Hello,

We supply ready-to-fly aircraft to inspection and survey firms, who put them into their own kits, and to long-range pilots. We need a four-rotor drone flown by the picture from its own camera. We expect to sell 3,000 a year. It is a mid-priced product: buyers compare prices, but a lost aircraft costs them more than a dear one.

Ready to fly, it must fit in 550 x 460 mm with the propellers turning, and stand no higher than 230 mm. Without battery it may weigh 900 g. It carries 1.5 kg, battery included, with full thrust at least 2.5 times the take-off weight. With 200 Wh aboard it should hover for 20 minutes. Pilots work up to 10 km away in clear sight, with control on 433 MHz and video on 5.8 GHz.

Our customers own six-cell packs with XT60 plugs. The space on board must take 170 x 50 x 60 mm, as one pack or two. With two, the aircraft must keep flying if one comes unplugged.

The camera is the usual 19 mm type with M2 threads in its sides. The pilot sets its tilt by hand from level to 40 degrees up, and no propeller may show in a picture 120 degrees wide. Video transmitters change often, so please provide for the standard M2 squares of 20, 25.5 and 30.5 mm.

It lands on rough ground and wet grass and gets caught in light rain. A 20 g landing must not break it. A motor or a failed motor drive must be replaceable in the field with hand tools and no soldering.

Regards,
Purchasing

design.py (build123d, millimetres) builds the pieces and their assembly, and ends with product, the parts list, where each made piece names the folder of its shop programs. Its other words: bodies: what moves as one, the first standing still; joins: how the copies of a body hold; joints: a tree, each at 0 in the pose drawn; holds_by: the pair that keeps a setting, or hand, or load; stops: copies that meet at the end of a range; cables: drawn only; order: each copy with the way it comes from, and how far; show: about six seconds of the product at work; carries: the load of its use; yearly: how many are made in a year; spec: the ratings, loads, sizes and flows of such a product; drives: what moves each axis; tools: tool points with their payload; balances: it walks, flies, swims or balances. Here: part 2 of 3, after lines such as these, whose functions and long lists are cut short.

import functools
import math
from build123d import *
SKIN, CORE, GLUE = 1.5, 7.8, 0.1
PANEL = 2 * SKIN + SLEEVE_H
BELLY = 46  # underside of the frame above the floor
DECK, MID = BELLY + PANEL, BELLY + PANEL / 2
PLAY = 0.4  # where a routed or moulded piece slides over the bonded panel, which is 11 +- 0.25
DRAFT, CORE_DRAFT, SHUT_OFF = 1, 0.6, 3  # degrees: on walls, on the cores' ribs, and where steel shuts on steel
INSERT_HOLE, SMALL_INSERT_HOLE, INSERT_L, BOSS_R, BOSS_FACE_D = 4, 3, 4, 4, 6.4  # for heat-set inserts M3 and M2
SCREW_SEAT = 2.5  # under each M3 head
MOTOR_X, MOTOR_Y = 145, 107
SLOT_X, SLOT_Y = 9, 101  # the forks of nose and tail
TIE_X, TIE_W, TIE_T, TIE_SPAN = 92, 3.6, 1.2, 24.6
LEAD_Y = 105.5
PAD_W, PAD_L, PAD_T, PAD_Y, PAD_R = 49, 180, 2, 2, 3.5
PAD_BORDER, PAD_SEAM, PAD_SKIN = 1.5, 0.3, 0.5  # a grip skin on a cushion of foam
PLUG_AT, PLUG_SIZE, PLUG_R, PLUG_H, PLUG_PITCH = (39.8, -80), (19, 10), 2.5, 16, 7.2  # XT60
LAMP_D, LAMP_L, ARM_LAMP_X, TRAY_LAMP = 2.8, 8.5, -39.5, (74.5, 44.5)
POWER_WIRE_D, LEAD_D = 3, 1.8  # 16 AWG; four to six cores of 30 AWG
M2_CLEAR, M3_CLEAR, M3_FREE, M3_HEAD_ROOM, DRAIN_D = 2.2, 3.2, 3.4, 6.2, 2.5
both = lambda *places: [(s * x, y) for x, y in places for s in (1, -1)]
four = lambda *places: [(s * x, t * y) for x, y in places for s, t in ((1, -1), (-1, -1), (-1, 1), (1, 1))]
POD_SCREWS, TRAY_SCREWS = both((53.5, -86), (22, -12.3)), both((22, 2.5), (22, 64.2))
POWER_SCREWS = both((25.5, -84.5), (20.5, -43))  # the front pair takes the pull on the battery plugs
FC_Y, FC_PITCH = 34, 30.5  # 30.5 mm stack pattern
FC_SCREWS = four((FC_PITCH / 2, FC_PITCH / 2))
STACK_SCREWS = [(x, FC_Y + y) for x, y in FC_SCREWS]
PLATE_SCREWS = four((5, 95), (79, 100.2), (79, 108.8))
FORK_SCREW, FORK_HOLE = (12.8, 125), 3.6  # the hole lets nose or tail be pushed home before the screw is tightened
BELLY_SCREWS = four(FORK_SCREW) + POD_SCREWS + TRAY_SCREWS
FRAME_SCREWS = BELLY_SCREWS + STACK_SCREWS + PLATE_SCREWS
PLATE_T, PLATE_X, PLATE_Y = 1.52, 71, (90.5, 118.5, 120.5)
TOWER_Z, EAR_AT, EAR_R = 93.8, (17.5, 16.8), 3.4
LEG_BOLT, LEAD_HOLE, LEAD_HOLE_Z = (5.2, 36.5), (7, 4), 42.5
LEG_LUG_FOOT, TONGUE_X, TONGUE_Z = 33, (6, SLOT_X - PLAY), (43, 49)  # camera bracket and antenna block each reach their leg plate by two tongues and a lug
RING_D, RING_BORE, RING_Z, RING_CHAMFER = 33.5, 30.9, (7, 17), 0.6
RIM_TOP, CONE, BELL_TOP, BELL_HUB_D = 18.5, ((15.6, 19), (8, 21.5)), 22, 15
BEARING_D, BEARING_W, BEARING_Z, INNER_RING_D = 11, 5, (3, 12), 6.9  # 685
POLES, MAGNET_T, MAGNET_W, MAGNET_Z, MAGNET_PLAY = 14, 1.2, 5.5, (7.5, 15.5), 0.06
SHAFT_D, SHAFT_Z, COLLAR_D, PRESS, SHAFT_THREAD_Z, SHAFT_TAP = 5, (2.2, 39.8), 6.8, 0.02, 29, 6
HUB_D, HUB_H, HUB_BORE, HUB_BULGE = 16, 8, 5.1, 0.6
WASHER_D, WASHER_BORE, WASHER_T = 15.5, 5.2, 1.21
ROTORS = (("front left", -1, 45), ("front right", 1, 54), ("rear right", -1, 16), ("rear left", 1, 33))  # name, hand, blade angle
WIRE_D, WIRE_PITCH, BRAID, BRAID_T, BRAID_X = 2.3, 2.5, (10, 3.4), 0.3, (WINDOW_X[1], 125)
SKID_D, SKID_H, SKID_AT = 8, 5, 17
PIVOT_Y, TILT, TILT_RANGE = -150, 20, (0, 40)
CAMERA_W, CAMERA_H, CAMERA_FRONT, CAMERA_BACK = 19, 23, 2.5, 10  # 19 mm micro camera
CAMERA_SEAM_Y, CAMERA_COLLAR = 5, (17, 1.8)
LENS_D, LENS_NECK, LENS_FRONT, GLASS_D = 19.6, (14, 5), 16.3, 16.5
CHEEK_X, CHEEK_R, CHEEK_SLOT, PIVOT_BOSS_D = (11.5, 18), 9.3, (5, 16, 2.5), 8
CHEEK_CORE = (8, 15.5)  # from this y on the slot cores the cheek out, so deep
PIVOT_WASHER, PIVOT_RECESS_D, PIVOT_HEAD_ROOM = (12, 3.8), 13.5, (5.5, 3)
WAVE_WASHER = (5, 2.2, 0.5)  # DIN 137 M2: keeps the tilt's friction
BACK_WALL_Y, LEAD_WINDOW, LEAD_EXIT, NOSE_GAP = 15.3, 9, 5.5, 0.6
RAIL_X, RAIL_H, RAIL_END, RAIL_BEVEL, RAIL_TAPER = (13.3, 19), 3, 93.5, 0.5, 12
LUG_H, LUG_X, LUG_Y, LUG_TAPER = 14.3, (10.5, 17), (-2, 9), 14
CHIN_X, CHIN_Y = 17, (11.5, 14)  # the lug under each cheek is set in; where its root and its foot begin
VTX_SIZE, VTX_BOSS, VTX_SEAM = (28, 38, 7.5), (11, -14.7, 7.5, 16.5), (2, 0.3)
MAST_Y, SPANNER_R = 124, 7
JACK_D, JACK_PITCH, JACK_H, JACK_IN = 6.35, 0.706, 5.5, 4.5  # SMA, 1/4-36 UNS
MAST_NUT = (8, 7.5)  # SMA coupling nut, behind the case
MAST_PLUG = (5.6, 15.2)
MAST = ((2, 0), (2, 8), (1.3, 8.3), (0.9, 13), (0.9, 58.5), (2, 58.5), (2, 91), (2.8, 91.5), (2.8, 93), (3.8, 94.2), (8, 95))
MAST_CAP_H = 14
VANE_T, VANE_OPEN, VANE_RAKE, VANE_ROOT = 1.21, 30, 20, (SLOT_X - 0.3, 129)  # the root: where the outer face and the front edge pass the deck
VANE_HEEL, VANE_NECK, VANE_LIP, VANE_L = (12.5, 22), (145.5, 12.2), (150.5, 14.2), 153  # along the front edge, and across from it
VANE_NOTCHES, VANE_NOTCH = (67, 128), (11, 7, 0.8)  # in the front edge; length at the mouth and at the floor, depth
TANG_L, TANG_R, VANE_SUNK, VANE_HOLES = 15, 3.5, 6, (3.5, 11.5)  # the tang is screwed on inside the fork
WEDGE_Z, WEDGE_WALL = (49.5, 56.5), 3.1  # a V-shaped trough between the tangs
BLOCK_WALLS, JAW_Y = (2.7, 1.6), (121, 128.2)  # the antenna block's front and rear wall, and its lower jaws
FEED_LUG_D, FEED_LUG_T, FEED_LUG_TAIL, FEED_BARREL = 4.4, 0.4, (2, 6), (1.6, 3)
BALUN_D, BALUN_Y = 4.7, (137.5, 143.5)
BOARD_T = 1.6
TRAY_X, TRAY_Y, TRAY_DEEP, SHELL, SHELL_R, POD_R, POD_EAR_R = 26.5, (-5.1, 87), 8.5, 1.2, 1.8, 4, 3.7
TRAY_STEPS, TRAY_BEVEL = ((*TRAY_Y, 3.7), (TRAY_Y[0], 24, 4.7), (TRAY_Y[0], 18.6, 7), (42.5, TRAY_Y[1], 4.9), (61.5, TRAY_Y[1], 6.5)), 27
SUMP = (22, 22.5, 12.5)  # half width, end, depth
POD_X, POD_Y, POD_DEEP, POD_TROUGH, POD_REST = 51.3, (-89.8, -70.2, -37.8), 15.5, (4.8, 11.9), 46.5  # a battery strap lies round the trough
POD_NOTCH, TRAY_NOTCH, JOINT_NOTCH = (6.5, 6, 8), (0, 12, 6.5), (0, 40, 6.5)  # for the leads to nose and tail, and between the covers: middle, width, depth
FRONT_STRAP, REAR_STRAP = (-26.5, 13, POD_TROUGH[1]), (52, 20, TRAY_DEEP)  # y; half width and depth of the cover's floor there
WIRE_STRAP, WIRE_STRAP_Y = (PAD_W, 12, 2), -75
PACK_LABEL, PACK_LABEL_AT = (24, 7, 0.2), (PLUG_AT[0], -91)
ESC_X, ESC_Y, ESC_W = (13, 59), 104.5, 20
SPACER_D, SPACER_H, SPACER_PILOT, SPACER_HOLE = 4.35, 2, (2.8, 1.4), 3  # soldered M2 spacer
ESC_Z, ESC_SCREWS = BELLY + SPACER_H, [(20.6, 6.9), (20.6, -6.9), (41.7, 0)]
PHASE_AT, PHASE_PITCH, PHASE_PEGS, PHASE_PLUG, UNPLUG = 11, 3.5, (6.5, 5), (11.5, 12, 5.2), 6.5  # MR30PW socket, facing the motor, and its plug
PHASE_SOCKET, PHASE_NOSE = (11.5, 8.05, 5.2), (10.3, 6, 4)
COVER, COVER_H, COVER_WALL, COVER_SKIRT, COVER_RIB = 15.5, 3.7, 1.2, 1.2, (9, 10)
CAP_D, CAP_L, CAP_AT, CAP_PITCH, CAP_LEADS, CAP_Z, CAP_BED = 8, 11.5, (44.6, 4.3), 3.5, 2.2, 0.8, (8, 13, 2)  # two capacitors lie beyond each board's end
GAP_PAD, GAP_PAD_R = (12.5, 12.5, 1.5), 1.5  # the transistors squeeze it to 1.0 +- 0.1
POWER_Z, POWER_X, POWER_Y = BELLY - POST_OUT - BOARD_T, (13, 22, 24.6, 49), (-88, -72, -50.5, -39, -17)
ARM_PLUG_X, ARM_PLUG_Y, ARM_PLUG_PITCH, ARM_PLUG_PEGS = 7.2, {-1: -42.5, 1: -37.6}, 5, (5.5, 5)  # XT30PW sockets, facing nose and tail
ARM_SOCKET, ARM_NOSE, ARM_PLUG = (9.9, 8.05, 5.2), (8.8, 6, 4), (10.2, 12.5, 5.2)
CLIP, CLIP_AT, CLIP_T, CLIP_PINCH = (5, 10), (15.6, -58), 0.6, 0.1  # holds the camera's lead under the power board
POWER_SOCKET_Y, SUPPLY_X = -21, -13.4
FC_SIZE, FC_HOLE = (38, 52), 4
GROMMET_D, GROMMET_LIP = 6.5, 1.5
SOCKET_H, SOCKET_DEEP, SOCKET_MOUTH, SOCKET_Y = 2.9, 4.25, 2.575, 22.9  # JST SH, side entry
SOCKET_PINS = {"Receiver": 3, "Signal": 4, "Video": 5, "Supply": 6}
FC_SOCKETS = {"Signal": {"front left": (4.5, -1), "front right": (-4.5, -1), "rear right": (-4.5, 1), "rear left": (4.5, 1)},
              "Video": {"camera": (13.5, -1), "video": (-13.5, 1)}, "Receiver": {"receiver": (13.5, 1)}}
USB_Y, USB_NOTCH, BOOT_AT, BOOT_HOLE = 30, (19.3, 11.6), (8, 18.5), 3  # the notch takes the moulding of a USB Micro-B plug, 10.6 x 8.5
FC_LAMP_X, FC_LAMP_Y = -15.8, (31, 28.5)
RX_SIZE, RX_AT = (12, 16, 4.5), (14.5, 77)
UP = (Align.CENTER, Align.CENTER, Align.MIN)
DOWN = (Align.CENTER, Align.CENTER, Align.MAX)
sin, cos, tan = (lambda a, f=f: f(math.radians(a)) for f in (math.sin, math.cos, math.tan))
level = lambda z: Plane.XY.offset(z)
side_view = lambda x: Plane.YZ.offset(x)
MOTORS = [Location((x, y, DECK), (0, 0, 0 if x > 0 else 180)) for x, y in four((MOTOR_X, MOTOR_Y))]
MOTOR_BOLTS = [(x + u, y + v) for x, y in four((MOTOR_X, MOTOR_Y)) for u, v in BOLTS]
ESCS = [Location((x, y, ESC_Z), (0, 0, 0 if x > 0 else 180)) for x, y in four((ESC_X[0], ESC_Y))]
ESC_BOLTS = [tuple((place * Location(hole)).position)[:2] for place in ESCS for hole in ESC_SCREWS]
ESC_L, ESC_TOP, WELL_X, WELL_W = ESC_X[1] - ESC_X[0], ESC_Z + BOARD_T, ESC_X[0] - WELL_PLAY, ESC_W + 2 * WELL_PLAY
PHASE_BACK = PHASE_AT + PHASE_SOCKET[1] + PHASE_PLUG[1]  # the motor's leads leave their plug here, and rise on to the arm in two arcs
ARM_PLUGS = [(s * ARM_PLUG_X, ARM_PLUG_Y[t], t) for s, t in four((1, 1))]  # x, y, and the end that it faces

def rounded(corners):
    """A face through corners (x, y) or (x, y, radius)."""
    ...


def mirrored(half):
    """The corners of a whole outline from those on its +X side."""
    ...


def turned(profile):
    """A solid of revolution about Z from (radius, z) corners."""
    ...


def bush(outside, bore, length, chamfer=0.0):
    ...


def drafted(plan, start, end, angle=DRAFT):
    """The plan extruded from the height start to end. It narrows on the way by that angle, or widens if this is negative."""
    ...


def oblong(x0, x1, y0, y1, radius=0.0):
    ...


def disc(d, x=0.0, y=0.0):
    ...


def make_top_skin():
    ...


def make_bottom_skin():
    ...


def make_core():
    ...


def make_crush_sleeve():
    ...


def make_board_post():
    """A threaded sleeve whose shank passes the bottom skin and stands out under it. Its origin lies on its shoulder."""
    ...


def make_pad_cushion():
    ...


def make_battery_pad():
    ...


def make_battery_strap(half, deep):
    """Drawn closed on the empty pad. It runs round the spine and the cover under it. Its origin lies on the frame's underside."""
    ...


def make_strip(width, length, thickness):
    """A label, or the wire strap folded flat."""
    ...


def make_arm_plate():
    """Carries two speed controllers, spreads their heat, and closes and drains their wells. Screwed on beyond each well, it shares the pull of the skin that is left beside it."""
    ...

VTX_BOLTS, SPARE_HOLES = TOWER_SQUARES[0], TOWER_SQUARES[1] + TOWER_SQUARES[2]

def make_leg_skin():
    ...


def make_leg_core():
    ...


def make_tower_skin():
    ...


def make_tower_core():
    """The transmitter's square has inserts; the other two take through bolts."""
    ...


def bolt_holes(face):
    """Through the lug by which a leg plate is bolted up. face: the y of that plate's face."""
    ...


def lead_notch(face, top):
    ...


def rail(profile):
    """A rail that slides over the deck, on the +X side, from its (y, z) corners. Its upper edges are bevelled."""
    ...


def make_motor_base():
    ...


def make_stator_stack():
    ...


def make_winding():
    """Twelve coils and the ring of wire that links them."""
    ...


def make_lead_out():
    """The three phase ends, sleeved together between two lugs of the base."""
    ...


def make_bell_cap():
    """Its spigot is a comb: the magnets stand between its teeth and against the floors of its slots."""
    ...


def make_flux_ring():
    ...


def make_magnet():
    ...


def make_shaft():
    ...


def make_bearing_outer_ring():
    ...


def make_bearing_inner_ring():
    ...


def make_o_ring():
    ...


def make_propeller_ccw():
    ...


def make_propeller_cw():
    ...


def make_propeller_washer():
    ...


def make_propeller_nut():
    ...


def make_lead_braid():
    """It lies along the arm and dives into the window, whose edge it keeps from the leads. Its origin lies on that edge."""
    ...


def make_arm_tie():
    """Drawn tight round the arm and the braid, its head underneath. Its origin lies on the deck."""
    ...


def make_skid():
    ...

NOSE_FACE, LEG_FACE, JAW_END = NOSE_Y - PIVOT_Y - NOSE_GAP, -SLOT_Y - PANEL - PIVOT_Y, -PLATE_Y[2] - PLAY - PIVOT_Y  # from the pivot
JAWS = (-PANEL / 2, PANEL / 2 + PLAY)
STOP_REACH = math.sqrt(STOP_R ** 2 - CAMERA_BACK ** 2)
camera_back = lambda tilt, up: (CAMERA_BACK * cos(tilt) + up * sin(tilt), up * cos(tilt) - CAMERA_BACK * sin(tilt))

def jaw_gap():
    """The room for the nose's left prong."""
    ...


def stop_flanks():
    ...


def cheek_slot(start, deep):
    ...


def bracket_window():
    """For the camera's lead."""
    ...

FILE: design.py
def make_camera_bracket():
    """A clip on the nose fork: two cheeks for the camera, jaws over and under the prongs, and two tongues to whose lug the leg plate is bolted. Its origin is the pivot."""
    lean, (tongue_foot, tongue_top), end = CHEEK_R * tan(DRAFT), (z - MID for z in TONGUE_Z), -RAIL_END - PIVOT_Y
    screw, mid_cheek = (FORK_SCREW[0], -FORK_SCREW[1] - PIVOT_Y), sum(CHEEK_X) / 2
    with BuildPart() as cheek:
        with BuildSketch(side_view(CHEEK_X[0])):
            Circle(CHEEK_R)
            Rectangle(NOSE_FACE, 2 * CHEEK_R, align=(Align.MIN, Align.CENTER))
        extrude(amount=CHEEK_X[1] - CHEEK_X[0])
        chamfer(cheek.faces().sort_by(Axis.X)[-1].edges().filter_by(lambda e: e.center().Y < NOSE_FACE - 1), 0.8)
        with BuildSketch(Plane.XZ):  # draft, both ways from the parting
            add(rounded([(CHEEK_X[0], 0), (CHEEK_X[0] + lean, CHEEK_R), (0, CHEEK_R), (0, -CHEEK_R), (CHEEK_X[0] + lean, -CHEEK_R)]))
        extrude(amount=NOSE_FACE, both=True, mode=Mode.SUBTRACT)
        with BuildSketch(side_view(CAMERA_W / 2)):
            Circle(PIVOT_BOSS_D / 2)
        extrude(amount=mid_cheek - CAMERA_W / 2)
        chamfer(cheek.faces().sort_by(Axis.X)[0].edges(), 0.5)
    with BuildPart() as stop:  # each end of this rib is a flat on which the camera's back lies, level or fully tilted
        with BuildSketch(side_view(0)):
            low, high = TILT_RANGE
            add(rounded([camera_back(low, -STOP_REACH), camera_back(low, -CHEEK_R), (BACK_WALL_Y + 1, -CHEEK_R), (BACK_WALL_Y + 1, camera_back(high, STOP_REACH + 1.3)[1]),
                         camera_back(high, STOP_REACH + 1.3), camera_back(high, STOP_REACH)]))
        extrude(amount=CHEEK_X[0])
        add(stop_flanks(), mode=Mode.INTERSECT)
    with BuildPart() as jaws:
        add(drafted(oblong(TONGUE_X[1], CHEEK_X[1] + 1, NOSE_FACE + LUG_Y[0] - 0.5, LEG_FACE), JAWS[1], CHEEK_R))
        add(drafted(oblong(TONGUE_X[1] - 0.1, CHEEK_X[1] + 1, NOSE_FACE - 1, JAW_END), JAWS[0], -CHEEK_R))
        split(bisect_by=side_view(CHEEK_X[1]), keep=Keep.BOTTOM)
    with BuildPart() as chin:  # the lug under the cheek, which rings the fork screw
        with BuildSketch(side_view(0)):
            add(rounded([(CHIN_Y[0], -CHEEK_R), (CHIN_Y[1], -LUG_H, 2), (LEG_FACE, -LUG_H), (LEG_FACE, -CHEEK_R)]))
        extrude(amount=CHEEK_X[1])
        inner, under_cheek, under_wall = TONGUE_X[1] - 0.1, CHEEK_X[0] + 0.2, BACK_WALL_Y + 0.2
        add(drafted(rounded([(under_cheek, 0), (CHIN_X, 0), (CHIN_X, JAW_END), (inner, JAW_END), (inner, under_wall), (under_cheek, under_wall)]), JAWS[0], -LUG_H), mode=Mode.INTERSECT)
    with BuildPart() as bracket:
        add([cheek.part, stop.part, jaws.part, chin.part])
        with BuildSketch(side_view(0)):  # back wall
            add(rounded([(BACK_WALL_Y, 0), (BACK_WALL_Y + lean, -CHEEK_R), (NOSE_FACE, -CHEEK_R), (NOSE_FACE, JAWS[1]), (NOSE_FACE - lean, CHEEK_R), (BACK_WALL_Y + lean, CHEEK_R)]))
        extrude(amount=mid_cheek)
        with BuildSketch(level(CHEEK_R)):  # finger lug
            add(oblong(*LUG_X, NOSE_FACE + LUG_Y[0], NOSE_FACE + LUG_Y[1]))
        extrude(amount=LUG_H - CHEEK_R, taper=LUG_TAPER)
        chamfer(bracket.faces().sort_by(Axis.Z)[-1].edges(), RAIL_BEVEL)
        add(rail([(LEG_FACE - 8, JAWS[1]), (end, JAWS[1]), (end, PANEL / 2 + RAIL_H, 2), (LEG_FACE + 5, PANEL / 2 + RAIL_H), (LEG_FACE, LUG_H - 1.8, 1.5),
                  (LEG_FACE - 4, LUG_H - 1.8, 1.5), (LEG_FACE - 8, CHEEK_R)]))
        add(jaw_gap(), mode=Mode.SUBTRACT)
        with BuildSketch(level(tongue_foot)):  # tongue
            add(rounded([(TONGUE_X[0], NOSE_FACE), (TONGUE_X[1], NOSE_FACE), (TONGUE_X[1], LEG_FACE), (TONGUE_X[0] + 2 * lean, LEG_FACE)]))
        extrude(amount=tongue_top - tongue_foot)
        with BuildSketch(side_view(0)):
            add(rounded([(NOSE_FACE, tongue_top), (LEG_FACE, tongue_top - 2 * lean), (LEG_FACE, tongue_top)]))
        extrude(amount=TONGUE_X[1], mode=Mode.SUBTRACT)
        add([cheek_slot(CHEEK_SLOT[0], 2), cheek_slot(*CHEEK_CORE)], mode=Mode.SUBTRACT)
        add(side_view(0).location * drafted(disc(PIVOT_RECESS_D), CHEEK_X[1], CHEEK_X[1] - PIVOT_WASHER[1]), mode=Mode.SUBTRACT)
        chamfer(bracket.edges(Select.LAST).filter_by(GeomType.CIRCLE).sort_by(Axis.X)[-1], 0.6)
        with BuildSketch(side_view(0)):
            Circle(M2_CLEAR / 2 + 0.1)
        extrude(amount=CHEEK_X[1], mode=Mode.SUBTRACT)
        room = M3_HEAD_ROOM / 2
        add(drafted(oblong(screw[0] - room, screw[0] + room, BACK_WALL_Y + 1.5, screw[1] + room, room - 1), JAWS[0] - SCREW_SEAT, -LUG_H, -CORE_DRAFT), mode=Mode.SUBTRACT)
        with Locations(screw):
            Cylinder(FORK_HOLE / 2, LUG_H, align=DOWN, mode=Mode.SUBTRACT)
        mirror(about=Plane.YZ)
        add(drafted(oblong(-TONGUE_X[1], TONGUE_X[1], LEG_FACE - SCREW_SEAT, LEG_FACE + 1), tongue_foot, LEG_LUG_FOOT - MID, CORE_DRAFT).split(Plane.XZ.offset(-LEG_FACE)))
        with Locations((0, 0, -MID)):
            add([bolt_holes(LEG_FACE), lead_notch(LEG_FACE, MID)], mode=Mode.SUBTRACT)
        add(bracket_window(), mode=Mode.SUBTRACT)
    return bracket.part


def make_camera_body():
    """It looks along -Y from the pivot."""
    with BuildPart() as body:
        with BuildSketch(side_view(0)):
            add(rounded([(-CAMERA_FRONT, -CAMERA_H / 2, 2), (CAMERA_BACK, -CAMERA_H / 2, 1.5), (CAMERA_BACK, CAMERA_H / 2, 1.5), (-CAMERA_FRONT, CAMERA_H / 2, 2)]))
        extrude(amount=CAMERA_W / 2, both=True)
        chamfer(body.faces().filter_by(Axis.X).edges(), 0.6)
        with BuildSketch(Plane.XZ.offset(-CAMERA_SEAM_Y)):  # seam between the halves of the case
            Rectangle(CAMERA_W + 1, CAMERA_H + 1)
            RectangleRounded(CAMERA_W - 0.5, CAMERA_H - 0.5, 1.2, mode=Mode.SUBTRACT)
        extrude(amount=-0.3, mode=Mode.SUBTRACT)
        with BuildSketch(Plane.XZ.offset(CAMERA_FRONT)):  # collar round the lens
            Circle(CAMERA_COLLAR[0] / 2)
            Circle(LENS_NECK[0] / 2, mode=Mode.SUBTRACT)
        extrude(amount=CAMERA_COLLAR[1])
        chamfer(body.faces().sort_by(Axis.Y)[0].outer_wire().edges(), 0.6)
        for s in (1, -1):
            with BuildSketch(side_view(s * CAMERA_W / 2)):
                Circle(1)  # M2
            extrude(amount=-s * 4.5, mode=Mode.SUBTRACT)
    return body.part


def make_camera_lens():
    r, (neck, collar) = LENS_D / 2, LENS_NECK
    return turned([(0, CAMERA_FRONT), (neck / 2, CAMERA_FRONT), (neck / 2, collar), (r - 1, collar), (r, collar + 1), (r, LENS_FRONT - 5), (r - 0.3, LENS_FRONT - 4.7), (r, LENS_FRONT - 4.4),
                   (r, LENS_FRONT - 0.5), (r - 0.5, LENS_FRONT), (GLASS_D / 2, LENS_FRONT), (GLASS_D / 2, LENS_FRONT - 1.5), (0, LENS_FRONT - 1.5)])


def make_lens_glass():
    return turned([(0, LENS_FRONT - 1.5), (GLASS_D / 2, LENS_FRONT - 1.5), (GLASS_D / 2, LENS_FRONT), (0, LENS_FRONT)])


def make_pivot_washer():
    (d, t), (room, deep) = PIVOT_WASHER, PIVOT_HEAD_ROOM
    return turned([(M2_CLEAR / 2, 0), (d / 2, 0), (d / 2, t - 0.5), (d / 2 - 0.5, t), (room / 2, t), (room / 2, t - deep), (M2_CLEAR / 2, t - deep)])


# ---------------------------------------------------------------- Radios and antennas
TANG_END, BLOCK_TOP = VANE_ROOT[1] + TANG_L, DECK + PLAY


def vane_seat(s):
    """The face on which the blade of the side s lies: X runs aft through its screws, from its front edge, and Z outward."""
    up, out = Vector(s * sin(VANE_OPEN), 0, cos(VANE_OPEN)), Vector(s * cos(VANE_OPEN), 0, -sin(VANE_OPEN))
    return Plane(Vector(s * VANE_ROOT[0], VANE_ROOT[1], DECK) - up * VANE_SUNK - out * VANE_T, (0, 1, 0), out)


def make_blade_antenna():
    """A flat, tapered blade with a lip at its round tip. Its heel lies over a prong, and its tang goes down into the fork."""
    on_blade = lambda along, across, *radius: (along * sin(VANE_RAKE) + across * cos(VANE_RAKE), VANE_SUNK + along * cos(VANE_RAKE) - across * sin(VANE_RAKE), *radius)
    mouth, floor, deep = VANE_NOTCH
    notches = [on_blade(middle + reach / 2, across, 1) for middle in VANE_NOTCHES[::-1] for reach, across in ((mouth, 0), (floor, deep), (-floor, deep), (-mouth, 0))]
    with BuildPart() as vane:
        with BuildSketch():
            add(rounded([(0, -TANG_R, 2), (TANG_L, -TANG_R, 2), (TANG_L, VANE_SUNK, 3), on_blade(*VANE_HEEL, 3), on_blade(*VANE_NECK, 6), on_blade(*VANE_LIP, 1.5),
                         on_blade(VANE_L, VANE_LIP[1], 2), on_blade(VANE_L - 0.5, 0, 4.5), *notches, on_blade(0, 0, 5)]))
            with Locations(*[(x, 0) for x in VANE_HOLES]):
                Circle(M2_CLEAR / 2, mode=Mode.SUBTRACT)
        extrude(amount=VANE_T)
    return vane.part


def make_feed_lug():
    """A tinned ring lug, clamped on a blade by its rear screw. Its tail points along X."""
    (tail_w, tail_l), (barrel_d, barrel_l) = FEED_LUG_TAIL, FEED_BARREL
    with BuildPart() as lug:
        with BuildSketch():
            Circle(FEED_LUG_D / 2)
            Rectangle(tail_l, tail_w, align=(Align.MIN, Align.CENTER))
            Circle(M2_CLEAR / 2, mode=Mode.SUBTRACT)
        extrude(amount=FEED_LUG_T)
        with BuildSketch(side_view(tail_l)):
            with Locations((0, (FEED_LUG_T + barrel_d) / 2)):
                Circle(barrel_d / 2)
        extrude(amount=-barrel_l)
    return lug.part


def make_balun():
    return turned([(0, 0), (BALUN_D / 2, 0, 0.5), (BALUN_D / 2, BALUN_Y[1] - BALUN_Y[0], 0.5), (0, BALUN_Y[1] - BALUN_Y[0])])


def jaw_relief():
    """Over the antenna block's left lower jaw, which is moulded from above."""
    return drafted(oblong(TONGUE_X[1] - 0.3, RAIL_X[1] + 2, JAW_Y[0], VANE_ROOT[1] + 1), BELLY, BLOCK_TOP, -SHUT_OFF)


def wedge_groove():
    with BuildPart() as groove:
        add(drafted(oblong(-TONGUE_X[1], TONGUE_X[1], VANE_ROOT[1], TANG_END - SHELL), WEDGE_Z[1], WEDGE_Z[0] + 2, SHUT_OFF))
        for s in (1, -1):
            split(bisect_by=vane_seat(s).offset(-WEDGE_WALL), keep=Keep.BOTTOM)
    return groove.part


BLOCK_FRONT, BLOCK_STEP = SLOT_Y + PANEL, JAW_Y[0] - (BLOCK_TOP - BELLY) * tan(SHUT_OFF)
BLOCK_CREST = [(BLOCK_STEP, BLOCK_TOP), (BLOCK_STEP + 2, WEDGE_Z[1]), (2 * TANG_END, WEDGE_Z[1])]


def block_moulding():
    """A clip on the tail fork, with rails over the deck and jaws under it. Its front wall is bolted to the tower; behind it, sunk in the open fork, a wedge carries the blades. Drawn where it sits."""
    (inner, outer), (front_wall, rear_wall), rear = TONGUE_X, BLOCK_WALLS, VANE_ROOT[1] - 0.2
    with BuildPart() as wedge:
        add(drafted(oblong(-outer, outer, rear - 1, TANG_END), WEDGE_Z[1], WEDGE_Z[0]))
        for s in (1, -1):
            split(bisect_by=vane_seat(s), keep=Keep.BOTTOM)
        add(wedge_groove(), mode=Mode.SUBTRACT)
    with BuildPart() as block:
        add(drafted(oblong(-outer, outer, BLOCK_FRONT - 1, rear), BLOCK_TOP, LEG_LUG_FOOT, CORE_DRAFT))
        add(drafted(oblong(-inner, inner, BLOCK_FRONT + front_wall, rear - rear_wall, 1), BLOCK_TOP, LEG_LUG_FOOT, -CORE_DRAFT), mode=Mode.SUBTRACT)
        add(drafted(oblong(-RAIL_X[1], RAIL_X[1], BLOCK_FRONT + front_wall, TANG_END), BLOCK_TOP, LEG_LUG_FOOT, -CORE_DRAFT).split(level(BELLY - SCREW_SEAT), Keep.BOTTOM), mode=Mode.SUBTRACT)
        split(bisect_by=Plane.XZ.offset(-BLOCK_FRONT), keep=Keep.BOTTOM)
        with BuildSketch(side_view(0)):
            add(rounded([*BLOCK_CREST, (BLOCK_CREST[-1][0], BLOCK_TOP)]))
        extrude(amount=outer, both=True, mode=Mode.SUBTRACT)
        add(wedge.part)
        split(bisect_by=Plane.YZ)
        add(jaw_relief(), mode=Mode.SUBTRACT)
        with BuildSketch(level(BELLY)):  # lower jaw
            add(rounded([(inner + 1, JAW_Y[0]), (CHIN_X, JAW_Y[0], 2), (CHIN_X, JAW_Y[1], 2), (inner + 1, JAW_Y[1])]))
            with Locations(FORK_SCREW):
                Circle(FORK_HOLE / 2, mode=Mode.SUBTRACT)
        extrude(amount=-SCREW_SEAT)
        with BuildSketch(side_view(inner)):  # upper jaw
            add(rounded([(BLOCK_FRONT, BLOCK_TOP), (BLOCK_STEP, BLOCK_TOP), (BLOCK_STEP - 1.5, DECK + RAIL_H), (BLOCK_FRONT, DECK + RAIL_H)]))
        extrude(amount=sum(RAIL_X) / 2 - inner)
        add(rail([(RAIL_END, BLOCK_TOP), (BLOCK_STEP, BLOCK_TOP), (BLOCK_STEP, DECK + RAIL_H), (BLOCK_FRONT + 7, MID + LUG_H - 1, 1.5), (BLOCK_FRONT + 3, MID + LUG_H - 1, 1.5),
                  (BLOCK_FRONT, DECK + RAIL_H), (RAIL_END, DECK + RAIL_H, 2)]))
        mirror(about=Plane.YZ)
        add([bolt_holes(BLOCK_FRONT), lead_notch(BLOCK_FRONT, TONGUE_Z[1])], mode=Mode.SUBTRACT)
    return block.part


def make_antenna_block():
    with BuildPart() as block:
        add(block_moulding())
        with BuildSketch(vane_seat(1), vane_seat(-1)):
            with Locations(*[(x, 0) for x in VANE_HOLES]):
                Circle(SMALL_INSERT_HOLE / 2)
        extrude(amount=-WEDGE_WALL, mode=Mode.SUBTRACT)
    return block.part


def make_video_transmitter():
    """Its front lies on the tower; Y is up and Z points forward."""
    (w, h, t), (boss_w, boss_foot, boss_top, boss_t) = VTX_SIZE, VTX_BOSS
    jack = Plane((0, boss_top, SLOT_Y + PANEL - MAST_Y), z_dir=(0, 1, 0))
    with BuildPart() as unit:
        with BuildSketch():
            RectangleRounded(w, h, 2.5)
            with Locations(*[(x, z - TOWER_Z) for x, z in VTX_BOLTS]):  # 20 mm square
                Circle(M2_CLEAR / 2, mode=Mode.SUBTRACT)
        extrude(amount=-t)
        chamfer(unit.faces().sort_by(Axis.Z)[0].outer_wire().edges(), 0.5)
        with BuildSketch(level(-VTX_SEAM[0])):  # seam between case and lid
            Rectangle(w + 1, h + 1)
            RectangleRounded(w - 2 * VTX_SEAM[1], h - 2 * VTX_SEAM[1], 2.5 - VTX_SEAM[1], mode=Mode.SUBTRACT)
        extrude(amount=-VTX_SEAM[1], mode=Mode.SUBTRACT)
        with Locations((0, (boss_foot + boss_top) / 2, -t)):
            Box(boss_w, boss_top - boss_foot, boss_t - t, align=DOWN)
        with Locations((0, boss_foot, -boss_t)):  # cooling fins
            with GridLocations(3, 0, 3, 1):
                Box(1.5, boss_top - boss_foot - 5, 6, align=(Align.CENTER, Align.MIN, Align.MIN), mode=Mode.SUBTRACT)
        with BuildSketch(jack):  # room for the coupling nut and its spanner
            Circle(SPANNER_R)
        extrude(amount=h, mode=Mode.SUBTRACT)
        with BuildSketch(jack):
            Circle(JACK_D / 2)
        extrude(amount=JACK_H)
    return unit.part


def make_mast_plug():
    r, h = MAST_PLUG[0] / 2, MAST_PLUG[1]
    with BuildPart() as plug:
        with BuildSketch():
            RegularPolygon(MAST_NUT[0] / 2, 6, major_radius=False, rotation=30)
        extrude(amount=MAST_NUT[1])
        add(turned([(0, 0), (r, 0), (r, h - 2), (r - 0.3, h - 1.7), (r, h - 1.4), (r, h - 0.3), (r - 0.3, h), (0, h)]))
        Cylinder(JACK_D / 2, JACK_IN, align=UP, mode=Mode.SUBTRACT)
    return plug.part


def make_mast():
    r, z = MAST[-1]
    return turned([(0, 0), *MAST, (r, z + MAST_CAP_H, 3), (0, z + MAST_CAP_H)])


def make_receiver():
    with BuildPart() as unit:
        Box(*RX_SIZE, align=UP)
        fillet(unit.edges().filter_by(Axis.Y), 0.8)
    return unit.part


def make_light_pipe():
    return turned([(0, 0), (LAMP_D / 2, 0), (LAMP_D / 2, LAMP_L, LAMP_D / 2 - 0.1), (0, LAMP_L)])


# ---------------------------------------------------------------- Power pod, belly tray, boards and connectors
def under_rim(edges):
    return [edge for edge in edges if edge.center().Z < -0.1]


def pan(half, start, end, deep, skirt=0.0, wall=0.0):
    """A length of cover under the belly, bevelled from its skirt to its floor. With a wall, the room inside it."""
    with BuildPart() as length:
        add(drafted(oblong(wall - half, half - wall, start + wall, end - wall), 0, wall - deep, SHUT_OFF))
        for s in (1, -1) if skirt else ():
            split(bisect_by=Plane((s * half, 0, -skirt), z_dir=(-s * sin(TRAY_BEVEL), 0, cos(TRAY_BEVEL))).offset(wall))
        fillet(under_rim(length.edges()), SHELL_R - wall)
    return length.part


def screw_wells(places, deep, wall=0.0):
    """The wells for the heads of a cover's screws. With a wall, their bosses, which run out to the cover's side."""
    r = M3_HEAD_ROOM / 2 + wall
    if not wall:
        return [drafted(disc(2 * r, x, y), -SCREW_SEAT, -deep, -CORE_DRAFT) for x, y in places]
    return [drafted(oblong(*sorted((x - math.copysign(r, x), x + math.copysign(3 * r, x))), y - r, y + r, r - 0.5), 0, -deep, -CORE_DRAFT) for x, y in places]


def notch(y, middle, width, deep):
    return drafted(oblong(middle - width / 2, middle + width / 2, y - 2 * SHELL, y + 2 * SHELL), 0, -deep, SHUT_OFF)


def pod_form(wall=0.0):
    """The pod's outside; with a wall, the room inside it."""
    (front, lobe, rear), (skirt, deep), r = POD_Y, POD_TROUGH, POD_R - wall
    plan = rounded(mirrored([(POD_X - wall, front + wall, r), (POD_X - wall, lobe - wall, r), (TRAY_X - wall, lobe - wall, 2 + wall), (TRAY_X - wall, rear - wall, r)]))
    with BuildPart() as form:
        add(drafted(plan, 0, wall - POD_DEEP, SHUT_OFF))
        fillet(form.faces().sort_by(Axis.Z)[0].edges(), SHELL_R - wall)
        add(pan(TRAY_X, lobe + POD_R, TRAY_Y[0] - PLAY, deep, skirt, wall))
        if not wall:
            with Locations(*POD_SCREWS[:2]):  # ears
                Cylinder(POD_EAR_R, SCREW_SEAT, align=DOWN)
        add(screw_wells(POD_SCREWS, POD_DEEP, wall), mode=Mode.SUBTRACT)
    return form.part


def make_power_pod():
    """A cover for the power board and the arms' plugs; no wire hangs on it. Its origin lies on the frame's underside."""
    (front, _, rear), rest_y = POD_Y, PLUG_AT[1] + 2
    with BuildPart() as shell:
        add(pod_form())
        add(pod_form(SHELL), mode=Mode.SUBTRACT)
        for s in (1, -1):  # ribs on which the board rests under the battery plugs
            add(drafted(oblong(*sorted((s * POD_REST, s * (POD_X - SHELL))), rest_y - SHELL / 2, rest_y + SHELL / 2), SHELL - POD_DEEP, POWER_Z - BELLY, CORE_DRAFT))
        add([notch(front, *POD_NOTCH), notch(TRAY_Y[0] - PLAY, *JOINT_NOTCH)], mode=Mode.SUBTRACT)
        with Locations(*POD_SCREWS):
            Cylinder(M3_FREE / 2, SCREW_SEAT, align=DOWN, mode=Mode.SUBTRACT)
        with Locations((0, front + 5, -POD_DEEP), (0, rear - 5, -POD_DEEP)):
            Cylinder(DRAIN_D / 2, SHELL, align=UP, mode=Mode.SUBTRACT)
    return shell.part


def tray_form(wall=0.0):
    """The tray's outside; with a wall, the room inside it."""
    half, end, deep = SUMP
    with BuildPart() as form:
        add([pan(TRAY_X, start, stop, TRAY_DEEP, skirt, wall) for start, stop, skirt in TRAY_STEPS])
        add(pan(half, TRAY_Y[0], end, deep, wall=wall))
        if not wall:
            fillet(under_rim(form.edges(Select.NEW)), SHELL / 2)
        add(screw_wells(TRAY_SCREWS, deep, wall), mode=Mode.SUBTRACT)
        if wall:
            fillet(under_rim(form.edges(Select.NEW)), SHELL_R - wall)
    return form.part


def make_belly_tray():
    """A cover for flight controller and receiver, which comes off on four screws; no wire hangs on it. Its origin lies on the frame's underside."""
    with BuildPart() as tray:
        add(tray_form())
        add(tray_form(SHELL), mode=Mode.SUBTRACT)
        with Locations(*TRAY_SCREWS):
            Cylinder(M3_FREE / 2, SCREW_SEAT, align=DOWN, mode=Mode.SUBTRACT)
        with BuildSketch(side_view(TRAY_X)):
            with Locations((TRAY_LAMP[0], TRAY_LAMP[1] - BELLY)):
                Circle(LAMP_D / 2 + 0.05)
                Rectangle(LAMP_D + 0.1, LAMP_D, align=(Align.CENTER, Align.MIN))
        extrude(amount=-2 * SHELL, mode=Mode.SUBTRACT)
        add(drafted(oblong(USB_NOTCH[0], TRAY_X + 1, USB_Y - USB_NOTCH[1] / 2, USB_Y + USB_NOTCH[1] / 2), -TRAY_DEEP, 0, -DRAFT), mode=Mode.SUBTRACT)
        add([notch(TRAY_Y[0], *JOINT_NOTCH), notch(TRAY_Y[1], *TRAY_NOTCH)], mode=Mode.SUBTRACT)
        with Locations((*BOOT_AT, -SUMP[2])):  # a pin reaches the boot button through this drain
            Cylinder(BOOT_HOLE / 2, SHELL_R, align=UP, mode=Mode.SUBTRACT)
        with BuildSketch(Plane((FC_LAMP_X, sum(FC_LAMP_Y) / 2, -TRAY_DEEP))):  # the flight controller's two lamps show through this one
            SlotCenterToCenter(FC_LAMP_Y[0] - FC_LAMP_Y[1], DRAIN_D, rotation=90)
        extrude(amount=2 * SHELL, mode=Mode.SUBTRACT)
    return tray.part


PLUG_HOLES = [(x + s * PLUG_PITCH / 2, y) for x, y in both(PLUG_AT) for s in (-1, 1)]
CAP_HOLES = [(CAP_AT[0], s * (CAP_AT[1] + k * CAP_PITCH / 2)) for s in (1, -1) for k in (-1, 1)]
PHASE_HOLES = [(PHASE_AT, k * PHASE_PITCH) for k in (-1, 0, 1)]
PHASE_PEG_HOLES = [(PHASE_AT + PHASE_PEGS[1], s * PHASE_PEGS[0]) for s in (1, -1)]
ARM_PIN_HOLES = [(x + s * ARM_PLUG_PITCH / 2, y) for x, y, _ in ARM_PLUGS for s in (-1, 1)]
ARM_PEG_HOLES = [(x + s * ARM_PLUG_PEGS[0], y + t * ARM_PLUG_PEGS[1]) for x, y, t in ARM_PLUGS for s in (-1, 1)]


def bare_board(outline, holes):
    with BuildPart() as board:
        with BuildSketch():
            add(outline)
            for places, d in holes:
                with Locations(*places):
                    Circle(d / 2, mode=Mode.SUBTRACT)
        extrude(amount=BOARD_T)
    return board.part

def make_speed_controller():
    outline = rounded([(0, -ESC_W / 2, 2), (ESC_L, -ESC_W / 2, 2), (ESC_L, ESC_W / 2, 2), (0, ESC_W / 2, 2)])
    return bare_board(outline, [(ESC_SCREWS, SPACER_HOLE), (PHASE_HOLES, 1.9), (PHASE_PEG_HOLES, 1), (CAP_HOLES, 0.9)])


def make_power_board():
    """A fork: each prong leads from a battery plug to the four arms' sockets, and the front arms' plugs lie between them."""
    (gap, tail, prong, bar), (front, lobe, crotch, waist, rear) = POWER_X, POWER_Y
    outline = rounded(mirrored([(gap, crotch, 2), (gap, front, 2), (bar - 3.5, front), (bar, front + 5), (bar, lobe, 2.5), (prong, lobe, 2),
                                (prong, waist + tail - prong, 2), (tail, waist, 2), (tail, rear, 2.5)]))
    return bare_board(outline, [(POWER_SCREWS, M3_CLEAR), (PLUG_HOLES, 4.5), (ARM_PIN_HOLES, 1.9), (ARM_PEG_HOLES, 1)])


def make_flight_controller():
    return bare_board(rounded([(x, y, 1) for x, y in four((FC_SIZE[0] / 2, FC_SIZE[1] / 2))]), [(FC_SCREWS, FC_HOLE)])


def make_gap_pad():
    with BuildPart() as pad:
        with BuildSketch():
            RectangleRounded(*GAP_PAD[:2], GAP_PAD_R)
        extrude(amount=GAP_PAD[2])
    return pad.part


def make_controller_spacer():
    """Its origin lies on the board's underside."""
    (pilot, deep), r = SPACER_PILOT, SPACER_D / 2
    return turned([(1, -SPACER_H), (r, -SPACER_H), (r, 0), (pilot / 2, 0), (pilot / 2, deep), (1, deep)])


def lead_cover_form():
    return drafted(oblong(-COVER, 0, -COVER / 2, COVER / 2, 0.6), -COVER_SKIRT, COVER_H, SHUT_OFF)


def make_lead_cover():
    """A hood on a motor's plug, which shuts the window over the socket and is the grip by which the plug is worked. Its origin lies on the plug's upper rear edge."""
    (plug_w, plug_l, _), room = PHASE_PLUG, COVER - 2 * COVER_WALL
    with BuildPart() as cover:
        add(lead_cover_form())
        Box(COVER, plug_w + 2 * GLUE, COVER_SKIRT, align=(Align.MAX, Align.CENTER, Align.MAX), mode=Mode.SUBTRACT)
        with Locations((-plug_l, 0, PLAY)):  # it clears the socket
            Box(COVER - plug_l, room, COVER_SKIRT + PLAY, align=(Align.MAX, Align.CENTER, Align.MAX), mode=Mode.SUBTRACT)
        for start, end in ((COVER_WALL - COVER, -COVER_RIB[1]), (-COVER_RIB[0], -COVER_WALL)):  # hollow on both sides of a rib that lies on the plug
            add(drafted(oblong(start, end, -plug_w / 2, plug_w / 2, 0.8), 0, COVER_H - COVER_WALL), mode=Mode.SUBTRACT)
        fillet([edge for face in cover.faces().filter_by(Axis.Z).group_by(Axis.Z)[-2] for edge in face.edges()], COVER_WALL / 2)
    return cover.part


def keyed(w, h):
    """The section of an XT or MR plug: two bevelled corners key it."""
    return rounded([(-w / 2, -h / 2), (w / 2 - 1, -h / 2), (w / 2, 1 - h / 2), (w / 2, h / 2 - 1), (w / 2 - 1, h / 2), (-w / 2, h / 2)])


def lying_socket(body, nose, pins, pegs):
    """A female power socket that lies on a board. Its origin lies on the board amid its pins, and it faces -Y."""
    (w, length, h), (nose_w, nose_l, nose_h) = body, nose
    with BuildPart() as housing:
        with Locations((0, -length, h / 2)):
            Box(w, length - 1.5, h, align=(Align.CENTER, Align.MIN, Align.CENTER))
        with BuildSketch(Plane.XZ.offset(length)):
            with Locations((0, h / 2)):
                add(keyed(nose_w, nose_h))
        extrude(amount=nose_l)
        with Locations(*[(x, 0, h / 2) for x in pins]):
            Cylinder(0.8, h / 2 + BOARD_T + 0.8, align=DOWN)
            Box(1.8, 3.6, 1.8)
        with Locations(*both((pegs[0], -pegs[1]))):
            with Locations((0, 0, h / 2)):
                Cylinder(0.4, h / 2 + BOARD_T + 0.8, align=DOWN)
                Box(1.6, 1.6, 1)
    return housing.part


def cable_plug(body, nose, socket_body):
    """The male plug of a lying socket; drawn as mated, from the socket's origin."""
    (w, length, h), (nose_w, nose_l, nose_h) = body, nose
    mouth = Plane((0, -socket_body[1], h / 2), x_dir=(1, 0, 0), z_dir=(0, -1, 0))
    with BuildPart() as housing:
        with BuildSketch(mouth):
            RectangleRounded(w, h, 0.5)
        extrude(amount=length)
        with BuildSketch(mouth):
            add(keyed(nose_w - 2 * PRESS, nose_h))
        extrude(amount=nose_l + 0.2, mode=Mode.SUBTRACT)
    return housing.part


def make_arm_socket():
    """XT30PW, female."""
    return lying_socket(ARM_SOCKET, ARM_NOSE, (-ARM_PLUG_PITCH / 2, ARM_PLUG_PITCH / 2), ARM_PLUG_PEGS)


def make_arm_plug():
    """XT30U, male, on the end of an arm's supply wires."""
    return cable_plug(ARM_PLUG, ARM_NOSE, ARM_SOCKET)


def make_motor_socket():
    """MR30PW, female."""
    return lying_socket(PHASE_SOCKET, PHASE_NOSE, [v for _, v in PHASE_HOLES], PHASE_PEGS)


def make_motor_plug():
    """MR30, male, on the end of a motor's three leads."""
    return cable_plug(PHASE_PLUG, PHASE_NOSE, PHASE_SOCKET)


def make_battery_plug():
    """XT60, male, in a guard collar; the bevelled end of its cavity keys it."""
    with BuildPart() as plug:
        with BuildSketch():
            RectangleRounded(*PLUG_SIZE, PLUG_R)
        extrude(amount=PLUG_H)
        chamfer(plug.faces().sort_by(Axis.Z)[-1].edges(), 0.4)
        with BuildSketch(level(PLUG_H)):
            add(rounded([(-7, -3.2), (4.8, -3.2), (7, -1.2), (7, 1.2), (4.8, 3.2), (-7, 3.2)]))
        extrude(amount=-8, mode=Mode.SUBTRACT)
        with GridLocations(PLUG_PITCH, 0, 2, 1):
            Cylinder(1.75, PLUG_H, align=UP, mode=Mode.SUBTRACT)
    return plug.part


def make_battery_pin():
    return turned([(0, -BOARD_T - 1.5), (2.1, -BOARD_T - 1.5), (2.1, 0), (1.75, 0), (1.75, PLUG_H - 0.6, 1), (0, PLUG_H - 0.6)])


def capacitor_can():
    with BuildPart() as can:
        with BuildSketch(side_view(CAP_LEADS)):
            with Locations((0, CAP_Z)):
                Circle(CAP_D / 2)
        extrude(amount=CAP_L)
        fillet(can.edges().filter_by(GeomType.CIRCLE), 0.6)
    return can.part


def make_capacitor():
    """Its origin lies on the board between its leads, which are bent down into their holes."""
    with BuildPart() as capacitor:
        add(capacitor_can())
        with Locations(*[(0, v, CAP_Z) for v in (-CAP_PITCH / 2, CAP_PITCH / 2)]):
            Cylinder(0.3, CAP_Z + BOARD_T + 0.8, align=DOWN)
            with Locations((CAP_LEADS / 2, 0)):
                Box(CAP_LEADS + 0.8, 0.8, 0.6)
    return capacitor.part


def make_capacitor_bedding():
    """A bed of silicone between a pair of cans and the arm plate, so that their leads carry no load and their heat reaches the plate."""
    with BuildPart() as bed:
        with Locations((CAP_LEADS + CAP_L / 2, 0, BELLY - ESC_TOP)):
            Box(*CAP_BED, align=UP)
        with Locations((0, CAP_AT[1]), (0, -CAP_AT[1])):
            add(capacitor_can(), mode=Mode.SUBTRACT)
    return bed.part


def make_lead_clip():
    """Self-adhesive; the lead is snapped under its finger."""
    (width, length), r = CLIP, LEAD_D / 2
    with BuildPart() as clip:
        Box(width, length, CLIP_T, align=UP)
        with BuildSketch(Plane.XZ):
            with Locations((0, CLIP_T + r)):
                Circle(r + CLIP_T)
                Circle(r, mode=Mode.SUBTRACT)
                Rectangle(LEAD_D, LEAD_D - 2 * CLIP_PINCH, align=(Align.MIN, Align.CENTER), mode=Mode.SUBTRACT)
        extrude(amount=length / 4, both=True)
    return clip.part


def make_socket(pins):
    """JST SH, its mouth toward -Y."""
    with BuildPart() as housing:
        with Locations((0, SOCKET_DEEP / 2 - SOCKET_MOUTH)):
            Box(pins + 2, SOCKET_DEEP, SOCKET_H, align=UP)
        with Locations((0, 1.5 - SOCKET_MOUTH, SOCKET_H / 2)):
            Box(pins + 0.4, 3, 1.9, mode=Mode.SUBTRACT)
    return housing.part


def make_plug(pins):
    with BuildPart() as housing:
        with Locations((0, 1.5 - SOCKET_MOUTH, SOCKET_H / 2)):
            Box(pins + 0.4 + 2 * PRESS, 3, 1.9)
        with Locations((0, -1 - SOCKET_MOUTH, SOCKET_H / 2)):
            Box(pins + 1, 2, 2.5)
    return housing.part


def make_grommet():
    r, waist, lip = GROMMET_D / 2, FC_HOLE / 2, GROMMET_LIP
    return turned([(1.5, 0), (r, 0), (r, lip), (waist, lip), (waist, lip + BOARD_T), (r, lip + BOARD_T), (r, 2 * lip + BOARD_T), (1.5, 2 * lip + BOARD_T)])


# ---------------------------------------------------------------- Fasteners
def screw(d, length, head, key):
    """head: its (radius, z) corners from the bearing face up."""
    with BuildPart() as part:
        add(turned([(0, -length), (0.38 * d, -length), (d / 2, 0.12 * d - length), (d / 2, 0), *head, (0, head[-1][1])]))
        with BuildSketch(level(head[-1][1])):
            RegularPolygon(key / 2, 6, major_radius=False)
        extrude(amount=-0.6 * head[-1][1], mode=Mode.SUBTRACT)
    return part.part


def button_m3(length):
    return screw(3, length, [(2.85, 0), (2.85, 0.3), (2.3, 1.2, 2), (1.3, 1.65)], 2)


def cap_m2(length):
    return screw(2, length, [(1.9, 0), (1.9, 1.8), (1.7, 2)], 1.5)


def pan_m2(length):
    return screw(2, length, [(2, 0), (2, 0.7), (1.2, 1.6)], 1.3)


def insert(d, length):
    return turned([(d / 2, 0), (d / 2 + 0.5, 0), (d / 2 + 0.5, -length), (d / 2, -length)])


# ---------------------------------------------------------------- Places
at = lambda x, y, z, turn=0: Location((x, y, z), (0, 0, turn))
from_below = lambda x, y, z: Location((x, y, z), (180, 0, 0))
standing = lambda y: Location((0, y, 0), (90, 0, 0))  # Y up, the thickness running forward from y
lift = lambda z: Location((0, 0, z))
BELLS = [at(x, y, DECK, angle) for (x, y), (_, _, angle) in zip(four((MOTOR_X, MOTOR_Y)), ROTORS)]
CAMERA = Location((0, PIVOT_Y, MID), (-TILT, 0, 0))
LENS = CAMERA * Location((0, 0, 0), (90, 0, 0))
PIVOTS = [Location((s * (CHEEK_X[1] - PIVOT_WASHER[1]), PIVOT_Y, MID), (0, s * 90, 0)) for s in (1, -1)]
VANE_SEATS = [vane_seat(s).location for s in (1, -1)]
VANES = [VANE_SEATS[0], VANE_SEATS[1] * from_below(0, 0, VANE_T)]
POWER_TOP = POWER_Z + BOARD_T
FC = from_below(0, FC_Y, BELLY - GROMMET_LIP)  # it hangs under the spine with its parts facing down
fc_socket = lambda x, end: FC * at(x, -end * SOCKET_Y, BOARD_T, 180 * (end < 0))
SOCKETS = {kind: {lead: fc_socket(*place) for lead, place in leads.items()} for kind, leads in FC_SOCKETS.items()}
SUPPLY_SOCKETS = [fc_socket(SUPPLY_X, -1), at(SUPPLY_X, POWER_SOCKET_Y, POWER_TOP, 180)]
ARM_SOCKETS = [from_below(x, y, POWER_Z) * at(0, 0, 0, 180 * (end < 0)) for x, y, end in ARM_PLUGS]
MOTOR_SOCKETS = [place * at(PHASE_AT, 0, BOARD_T, 90) for place in ESCS]
LEGS, TOWER = standing(-SLOT_Y), standing(SLOT_Y + PANEL)
LEG_SEATS = [seat * at(x, s * LEG_BOLT[1], 0) for seat, s in ((LEGS * lift(PANEL), 1), (TOWER * from_below(0, 0, 0), -1)) for x, _ in both(LEG_BOLT)]
FEED_LUGS = [seat * at(VANE_HOLES[1], 0, VANE_T) for seat in VANE_SEATS]
BALUN_Z = WEDGE_Z[0] - BALUN_D / 2
MAST_Z = TOWER_Z + VTX_BOSS[2] + JACK_H - JACK_IN

if __name__ == "__main__":
    crush_sleeve, board_post, arm_plate, leg_skin, tower_skin = make_crush_sleeve(), make_board_post(), make_arm_plate(), make_leg_skin(), make_tower_skin()
    motor_base, stator_stack, winding, bell_cap, flux_ring, magnet, shaft = make_motor_base(), make_stator_stack(), make_winding(), make_bell_cap(), make_flux_ring(), make_magnet(), make_shaft()
    lead_out, outer_ring, inner_ring, o_ring, shaft_washer = make_lead_out(), make_bearing_outer_ring(), make_bearing_inner_ring(), make_o_ring(), bush(7, 3.2, 0.5)
    propeller_cw, propeller_ccw, propeller_washer, propeller_nut = make_propeller_cw(), make_propeller_ccw(), make_propeller_washer(), make_propeller_nut()
    braid, arm_tie, skid, pivot_washer, blade_antenna = make_lead_braid(), make_arm_tie(), make_skid(), make_pivot_washer(), make_blade_antenna()
    controller, lead_cover, gap_pad, plug_body, plug_pin = make_speed_controller(), make_lead_cover(), make_gap_pad(), make_battery_plug(), make_battery_pin()
    sockets, plugs = ({kind: make(pins) for kind, pins in SOCKET_PINS.items()} for make in (make_socket, make_plug))
    arm_socket, arm_plug, capacitor, bedding = make_arm_socket(), make_arm_plug(), make_capacitor(), make_capacitor_bedding()
    motor_socket, motor_plug, spacer, feed_lug = make_motor_socket(), make_motor_plug(), make_controller_spacer(), make_feed_lug()
    grommet, wave_washer, light_pipe = make_grommet(), bush(*WAVE_WASHER), make_light_pipe()
    insert_m3, insert_m2 = insert(3, INSERT_L), insert(2, 3)
    pack_label = make_strip(*PACK_LABEL)
    m3x5, m3x8, m3x12, m3x16 = (button_m3(length) for length in (5, 8, 12, 16))
    m2x4, m2x10, m2x16 = pan_m2(4), cap_m2(10), cap_m2(16)
    assembly = Compound(children=[
        lift(BELLY) * make_bottom_skin(),  # Bottom skin-1
        lift(BELLY + SKIN + GLUE) * make_core(),  # Core-1
        lift(DECK - SKIN) * make_top_skin(),  # Top skin-1
        *[at(x, y, BELLY + SKIN) * crush_sleeve for x, y in MOTOR_BOLTS],  # Crush sleeve
        *[from_below(x, y, BELLY + SKIN) * insert_m3 for x, y in FRAME_SCREWS],  # Frame insert
        *[at(x, y, BELLY + SKIN) * board_post for x, y in POWER_SCREWS],  # Board post
        at(0, PAD_Y, DECK) * make_pad_cushion(),  # Pad cushion-1
        at(0, PAD_Y, DECK + PAD_T - PAD_SKIN) * make_battery_pad(),  # Battery pad-1
        at(0, WIRE_STRAP_Y, DECK + PAD_T) * make_strip(*WIRE_STRAP),  # Wire strap-1
        at(0, FRONT_STRAP[0], BELLY) * make_battery_strap(*FRONT_STRAP[1:]),  # Front strap-1
        at(0, REAR_STRAP[0], BELLY) * make_battery_strap(*REAR_STRAP[1:]),  # Rear strap-1
        *[at(x, y, DECK) * pack_label for x, y in both(PACK_LABEL_AT)],  # Pack label
        *[at(0, 0, BELLY - PLATE_T, turn) * arm_plate for turn in (180, 0)],  # Arm plate
        *[from_below(x, y, BELLY - PLATE_T) * m3x8 for x, y in PLATE_SCREWS],  # Plate screw
        *[LEGS * lift(depth) * leg_skin for depth in (0, PANEL - SKIN)],  # Leg skin
        LEGS * lift(SKIN + GLUE) * make_leg_core(),  # Leg core-1
        *[TOWER * lift(depth) * tower_skin for depth in (0, PANEL - SKIN)],  # Tower skin
        TOWER * Location((0, 0, PANEL - SKIN - GLUE), (0, 180, 0)) * make_tower_core(),  # Tower core-1
        *[seat * lift(-SKIN) * insert_m3 for seat in LEG_SEATS],  # Leg insert
        *[TOWER * from_below(x, z, SKIN) * insert_m2 for x, z in VTX_BOLTS],  # Tower insert
        *[seat * lift(SCREW_SEAT) * m3x8 for seat in LEG_SEATS],  # Leg screw
        *[place * motor_base for place in MOTORS],  # Motor base
        *[place * stator_stack for place in MOTORS],  # Stator stack
        *[place * winding for place in MOTORS],  # Winding
        *[place * lead_out for place in MOTORS],  # Lead-out
        *[place * lift(z) * outer_ring for place in MOTORS for z in BEARING_Z],  # Bearing outer ring
        *[place * lift(z) * inner_ring for place in BELLS for z in BEARING_Z],  # Bearing inner ring
        *[from_below(x, y, BELLY) * m3x16 for x, y in MOTOR_BOLTS],  # Motor screw
        *[place * bell_cap for place in BELLS],  # Bell cap
        *[place * lift(RING_Z[0]) * flux_ring for place in BELLS],  # Flux ring
        *[place * at(0, 0, 0, k * 360 / POLES) * magnet for place in BELLS for k in range(POLES)],  # Magnet
        *[place * shaft for place in BELLS],  # Shaft
        *[place * lift((SHAFT_Z[0] + BEARING_Z[0]) / 2) * o_ring for place in BELLS],  # Shaft O-ring
        *[place * from_below(0, 0, SHAFT_Z[0]) * shaft_washer for place in BELLS],  # Shaft washer
        *[place * from_below(0, 0, SHAFT_Z[0] - 0.5) * m3x5 for place in BELLS],  # Shaft screw
        *[place * lift(BELL_TOP) * propeller_cw for place in BELLS[0::2]],  # Propeller CW
        *[place * lift(BELL_TOP) * propeller_ccw for place in BELLS[1::2]],  # Propeller CCW
        *[place * lift(BELL_TOP + HUB_H) * propeller_washer for place in BELLS],  # Propeller washer
        *[place * lift(BELL_TOP + HUB_H + WASHER_T) * propeller_nut for place in BELLS],  # Propeller nut
        *[at(x, y, DECK, 180 * (x < 0)) * braid for x, y in four((BRAID_X[0], LEAD_Y))],  # Lead braid
        *[at(x, y, DECK) * arm_tie for x, y in four((TIE_X, LEAD_Y))],  # Arm tie
        *[at(x, y, BELLY) * skid for x, y in four((MOTOR_X + SKID_AT * cos(45), MOTOR_Y + SKID_AT * sin(45)))],  # Skid
        at(0, PIVOT_Y, MID) * make_camera_bracket(),  # Camera bracket-1
        CAMERA * make_camera_body(),  # Camera body-1
        LENS * make_camera_lens(),  # Camera lens-1
        LENS * make_lens_glass(),  # Lens glass-1
        *[place * pivot_washer for place in PIVOTS],  # Pivot washer
        *[place * lift(PIVOT_WASHER[1] - PIVOT_HEAD_ROOM[1]) * wave_washer for place in PIVOTS],  # Wave washer
        *[place * lift(PIVOT_WASHER[1] - PIVOT_HEAD_ROOM[1] + WAVE_WASHER[2]) * m2x10 for place in PIVOTS],  # Pivot screw
        lift(0) * make_antenna_block(),  # Antenna block-1
        *[place * blade_antenna for place in VANES],  # Blade antenna
        *[seat * at(x, 0, 0) * insert_m2 for seat in VANE_SEATS for x in VANE_HOLES],  # Blade insert
        *[place * feed_lug for place in FEED_LUGS],  # Feed lug
        Location((0, BALUN_Y[0], BALUN_Z), (-90, 0, 0)) * make_balun(),  # Balun-1
        *[seat * at(x, 0, VANE_T + lug) * m2x4 for seat in VANE_SEATS for x, lug in zip(VANE_HOLES, (0, FEED_LUG_T))],  # Blade screw
        *[from_below(x, y, BELLY - SCREW_SEAT) * m3x8 for x, y in BELLY_SCREWS],  # Frame screw
        TOWER * at(0, TOWER_Z, 0) * make_video_transmitter(),  # Video transmitter-1
        *[TOWER * from_below(x, z, -VTX_SIZE[2]) * m2x16 for x, z in VTX_BOLTS],  # Transmitter screw
        at(0, MAST_Y, MAST_Z) * make_mast_plug(),  # Mast plug-1
        at(0, MAST_Y, MAST_Z + MAST_PLUG[1]) * make_mast(),  # Mast antenna-1
        *[place * controller for place in ESCS],  # Speed controller
        *[at(x, y, ESC_Z) * spacer for x, y in ESC_BOLTS],  # Controller spacer
        *[place * at(CAP_AT[0], s * CAP_AT[1], BOARD_T) * capacitor for place in ESCS for s in (1, -1)],  # Capacitor
        *[place * at(CAP_AT[0], 0, BOARD_T) * bedding for place in ESCS],  # Capacitor bedding
        *[place * motor_socket for place in MOTOR_SOCKETS],  # Motor socket
        *[place * motor_plug for place in MOTOR_SOCKETS],  # Motor plug
        *[place * at(PHASE_BACK, 0, BOARD_T + PHASE_PLUG[2]) * lead_cover for place in ESCS],  # Lead cover
        *[place * at(PHASE_AT, 0, BELLY - ESC_Z) * gap_pad for place in ESCS],  # Gap pad
        *[from_below(x, y, BELLY - PLATE_T) * m2x4 for x, y in ESC_BOLTS],  # Controller screw
        lift(BELLY) * make_power_pod(),  # Power pod-1
        lift(BELLY) * make_belly_tray(),  # Belly tray-1
        lift(POWER_Z) * make_power_board(),  # Power board-1
        *[from_below(x, y, POWER_Z) * m3x8 for x, y in POWER_SCREWS],  # Power board screw
        *[at(x, y, POWER_TOP, 180 * (x < 0)) * plug_body for x, y in both(PLUG_AT)],  # Battery plug
        *[at(x, y, POWER_TOP) * plug_pin for x, y in PLUG_HOLES],  # Battery pin
        from_below(*CLIP_AT, POWER_Z) * make_lead_clip(),  # Lead clip-1
        *[place * arm_socket for place in ARM_SOCKETS],  # Arm socket
        *[place * arm_plug for place in ARM_SOCKETS],  # Arm plug
        FC * make_flight_controller(),  # Flight controller-1
        *[from_below(x, y, BELLY) * grommet for x, y in STACK_SCREWS],  # Grommet
        *[from_below(x, y, BELLY - 2 * GROMMET_LIP - BOARD_T) * m3x12 for x, y in STACK_SCREWS],  # Stack screw
        *[place * sockets["Signal"] for place in SOCKETS["Signal"].values()],  # Signal socket
        *[place * plugs["Signal"] for place in SOCKETS["Signal"].values()],  # Signal plug
        *[place * sockets["Video"] for place in SOCKETS["Video"].values()],  # Video socket
        *[place * plugs["Video"] for place in SOCKETS["Video"].values()],  # Video plug
        *[place * sockets["Receiver"] for place in SOCKETS["Receiver"].values()],  # Receiver socket
        *[place * plugs["Receiver"] for place in SOCKETS["Receiver"].values()],  # Receiver plug
        *[place * sockets["Supply"] for place in SUPPLY_SOCKETS],  # Supply socket
        *[place * plugs["Supply"] for place in SUPPLY_SOCKETS],  # Supply plug
        from_below(*RX_AT, BELLY) * make_receiver(),  # Receiver-1
        Location((RX_AT[0] + RX_SIZE[0] / 2, *TRAY_LAMP), (0, 90, 0)) * light_pipe,  # Link light pipe-1
        Location((ARM_LAMP_X, -ESC_Y - WELL_W / 2, MID), (90, 0, 0)) * light_pipe,  # Arm light pipe-1
    ])

# ---------------------------------------------------------------- Product
CARBON = {"material": "phenolic laminate", "finish": "#1b1b1d plastic"}
PALE = {"material": "ASA", "finish": "#b4b6b8 plastic"}
BLACK, NYLON, TOUGH = ({"material": material, "finish": "#242426 plastic"} for material in ("ASA", "PA6-GF30", "TPU"))
thread = lambda male, d, pitch, start, end: {"male": male, "d": d, "pitch": pitch, "from": list(start), "to": list(end)}
made = lambda name, **more: {name: {"folder": name.lower().replace(" ", "_"), **more}}
bought = lambda name, what, **more: {name: {"bought": what, **more}}
STATOR = "frameless wound stator 2807, 12 slots, 900 rpm/V, 25 V, 12.5 A rated, 30 A peak"
CAMERA_UNIT = "micro FPV camera 19 mm, 9 V 0.6 W, with lens and lead"
MAST_UNIT = "5.8 GHz mast antenna with SMA plug"
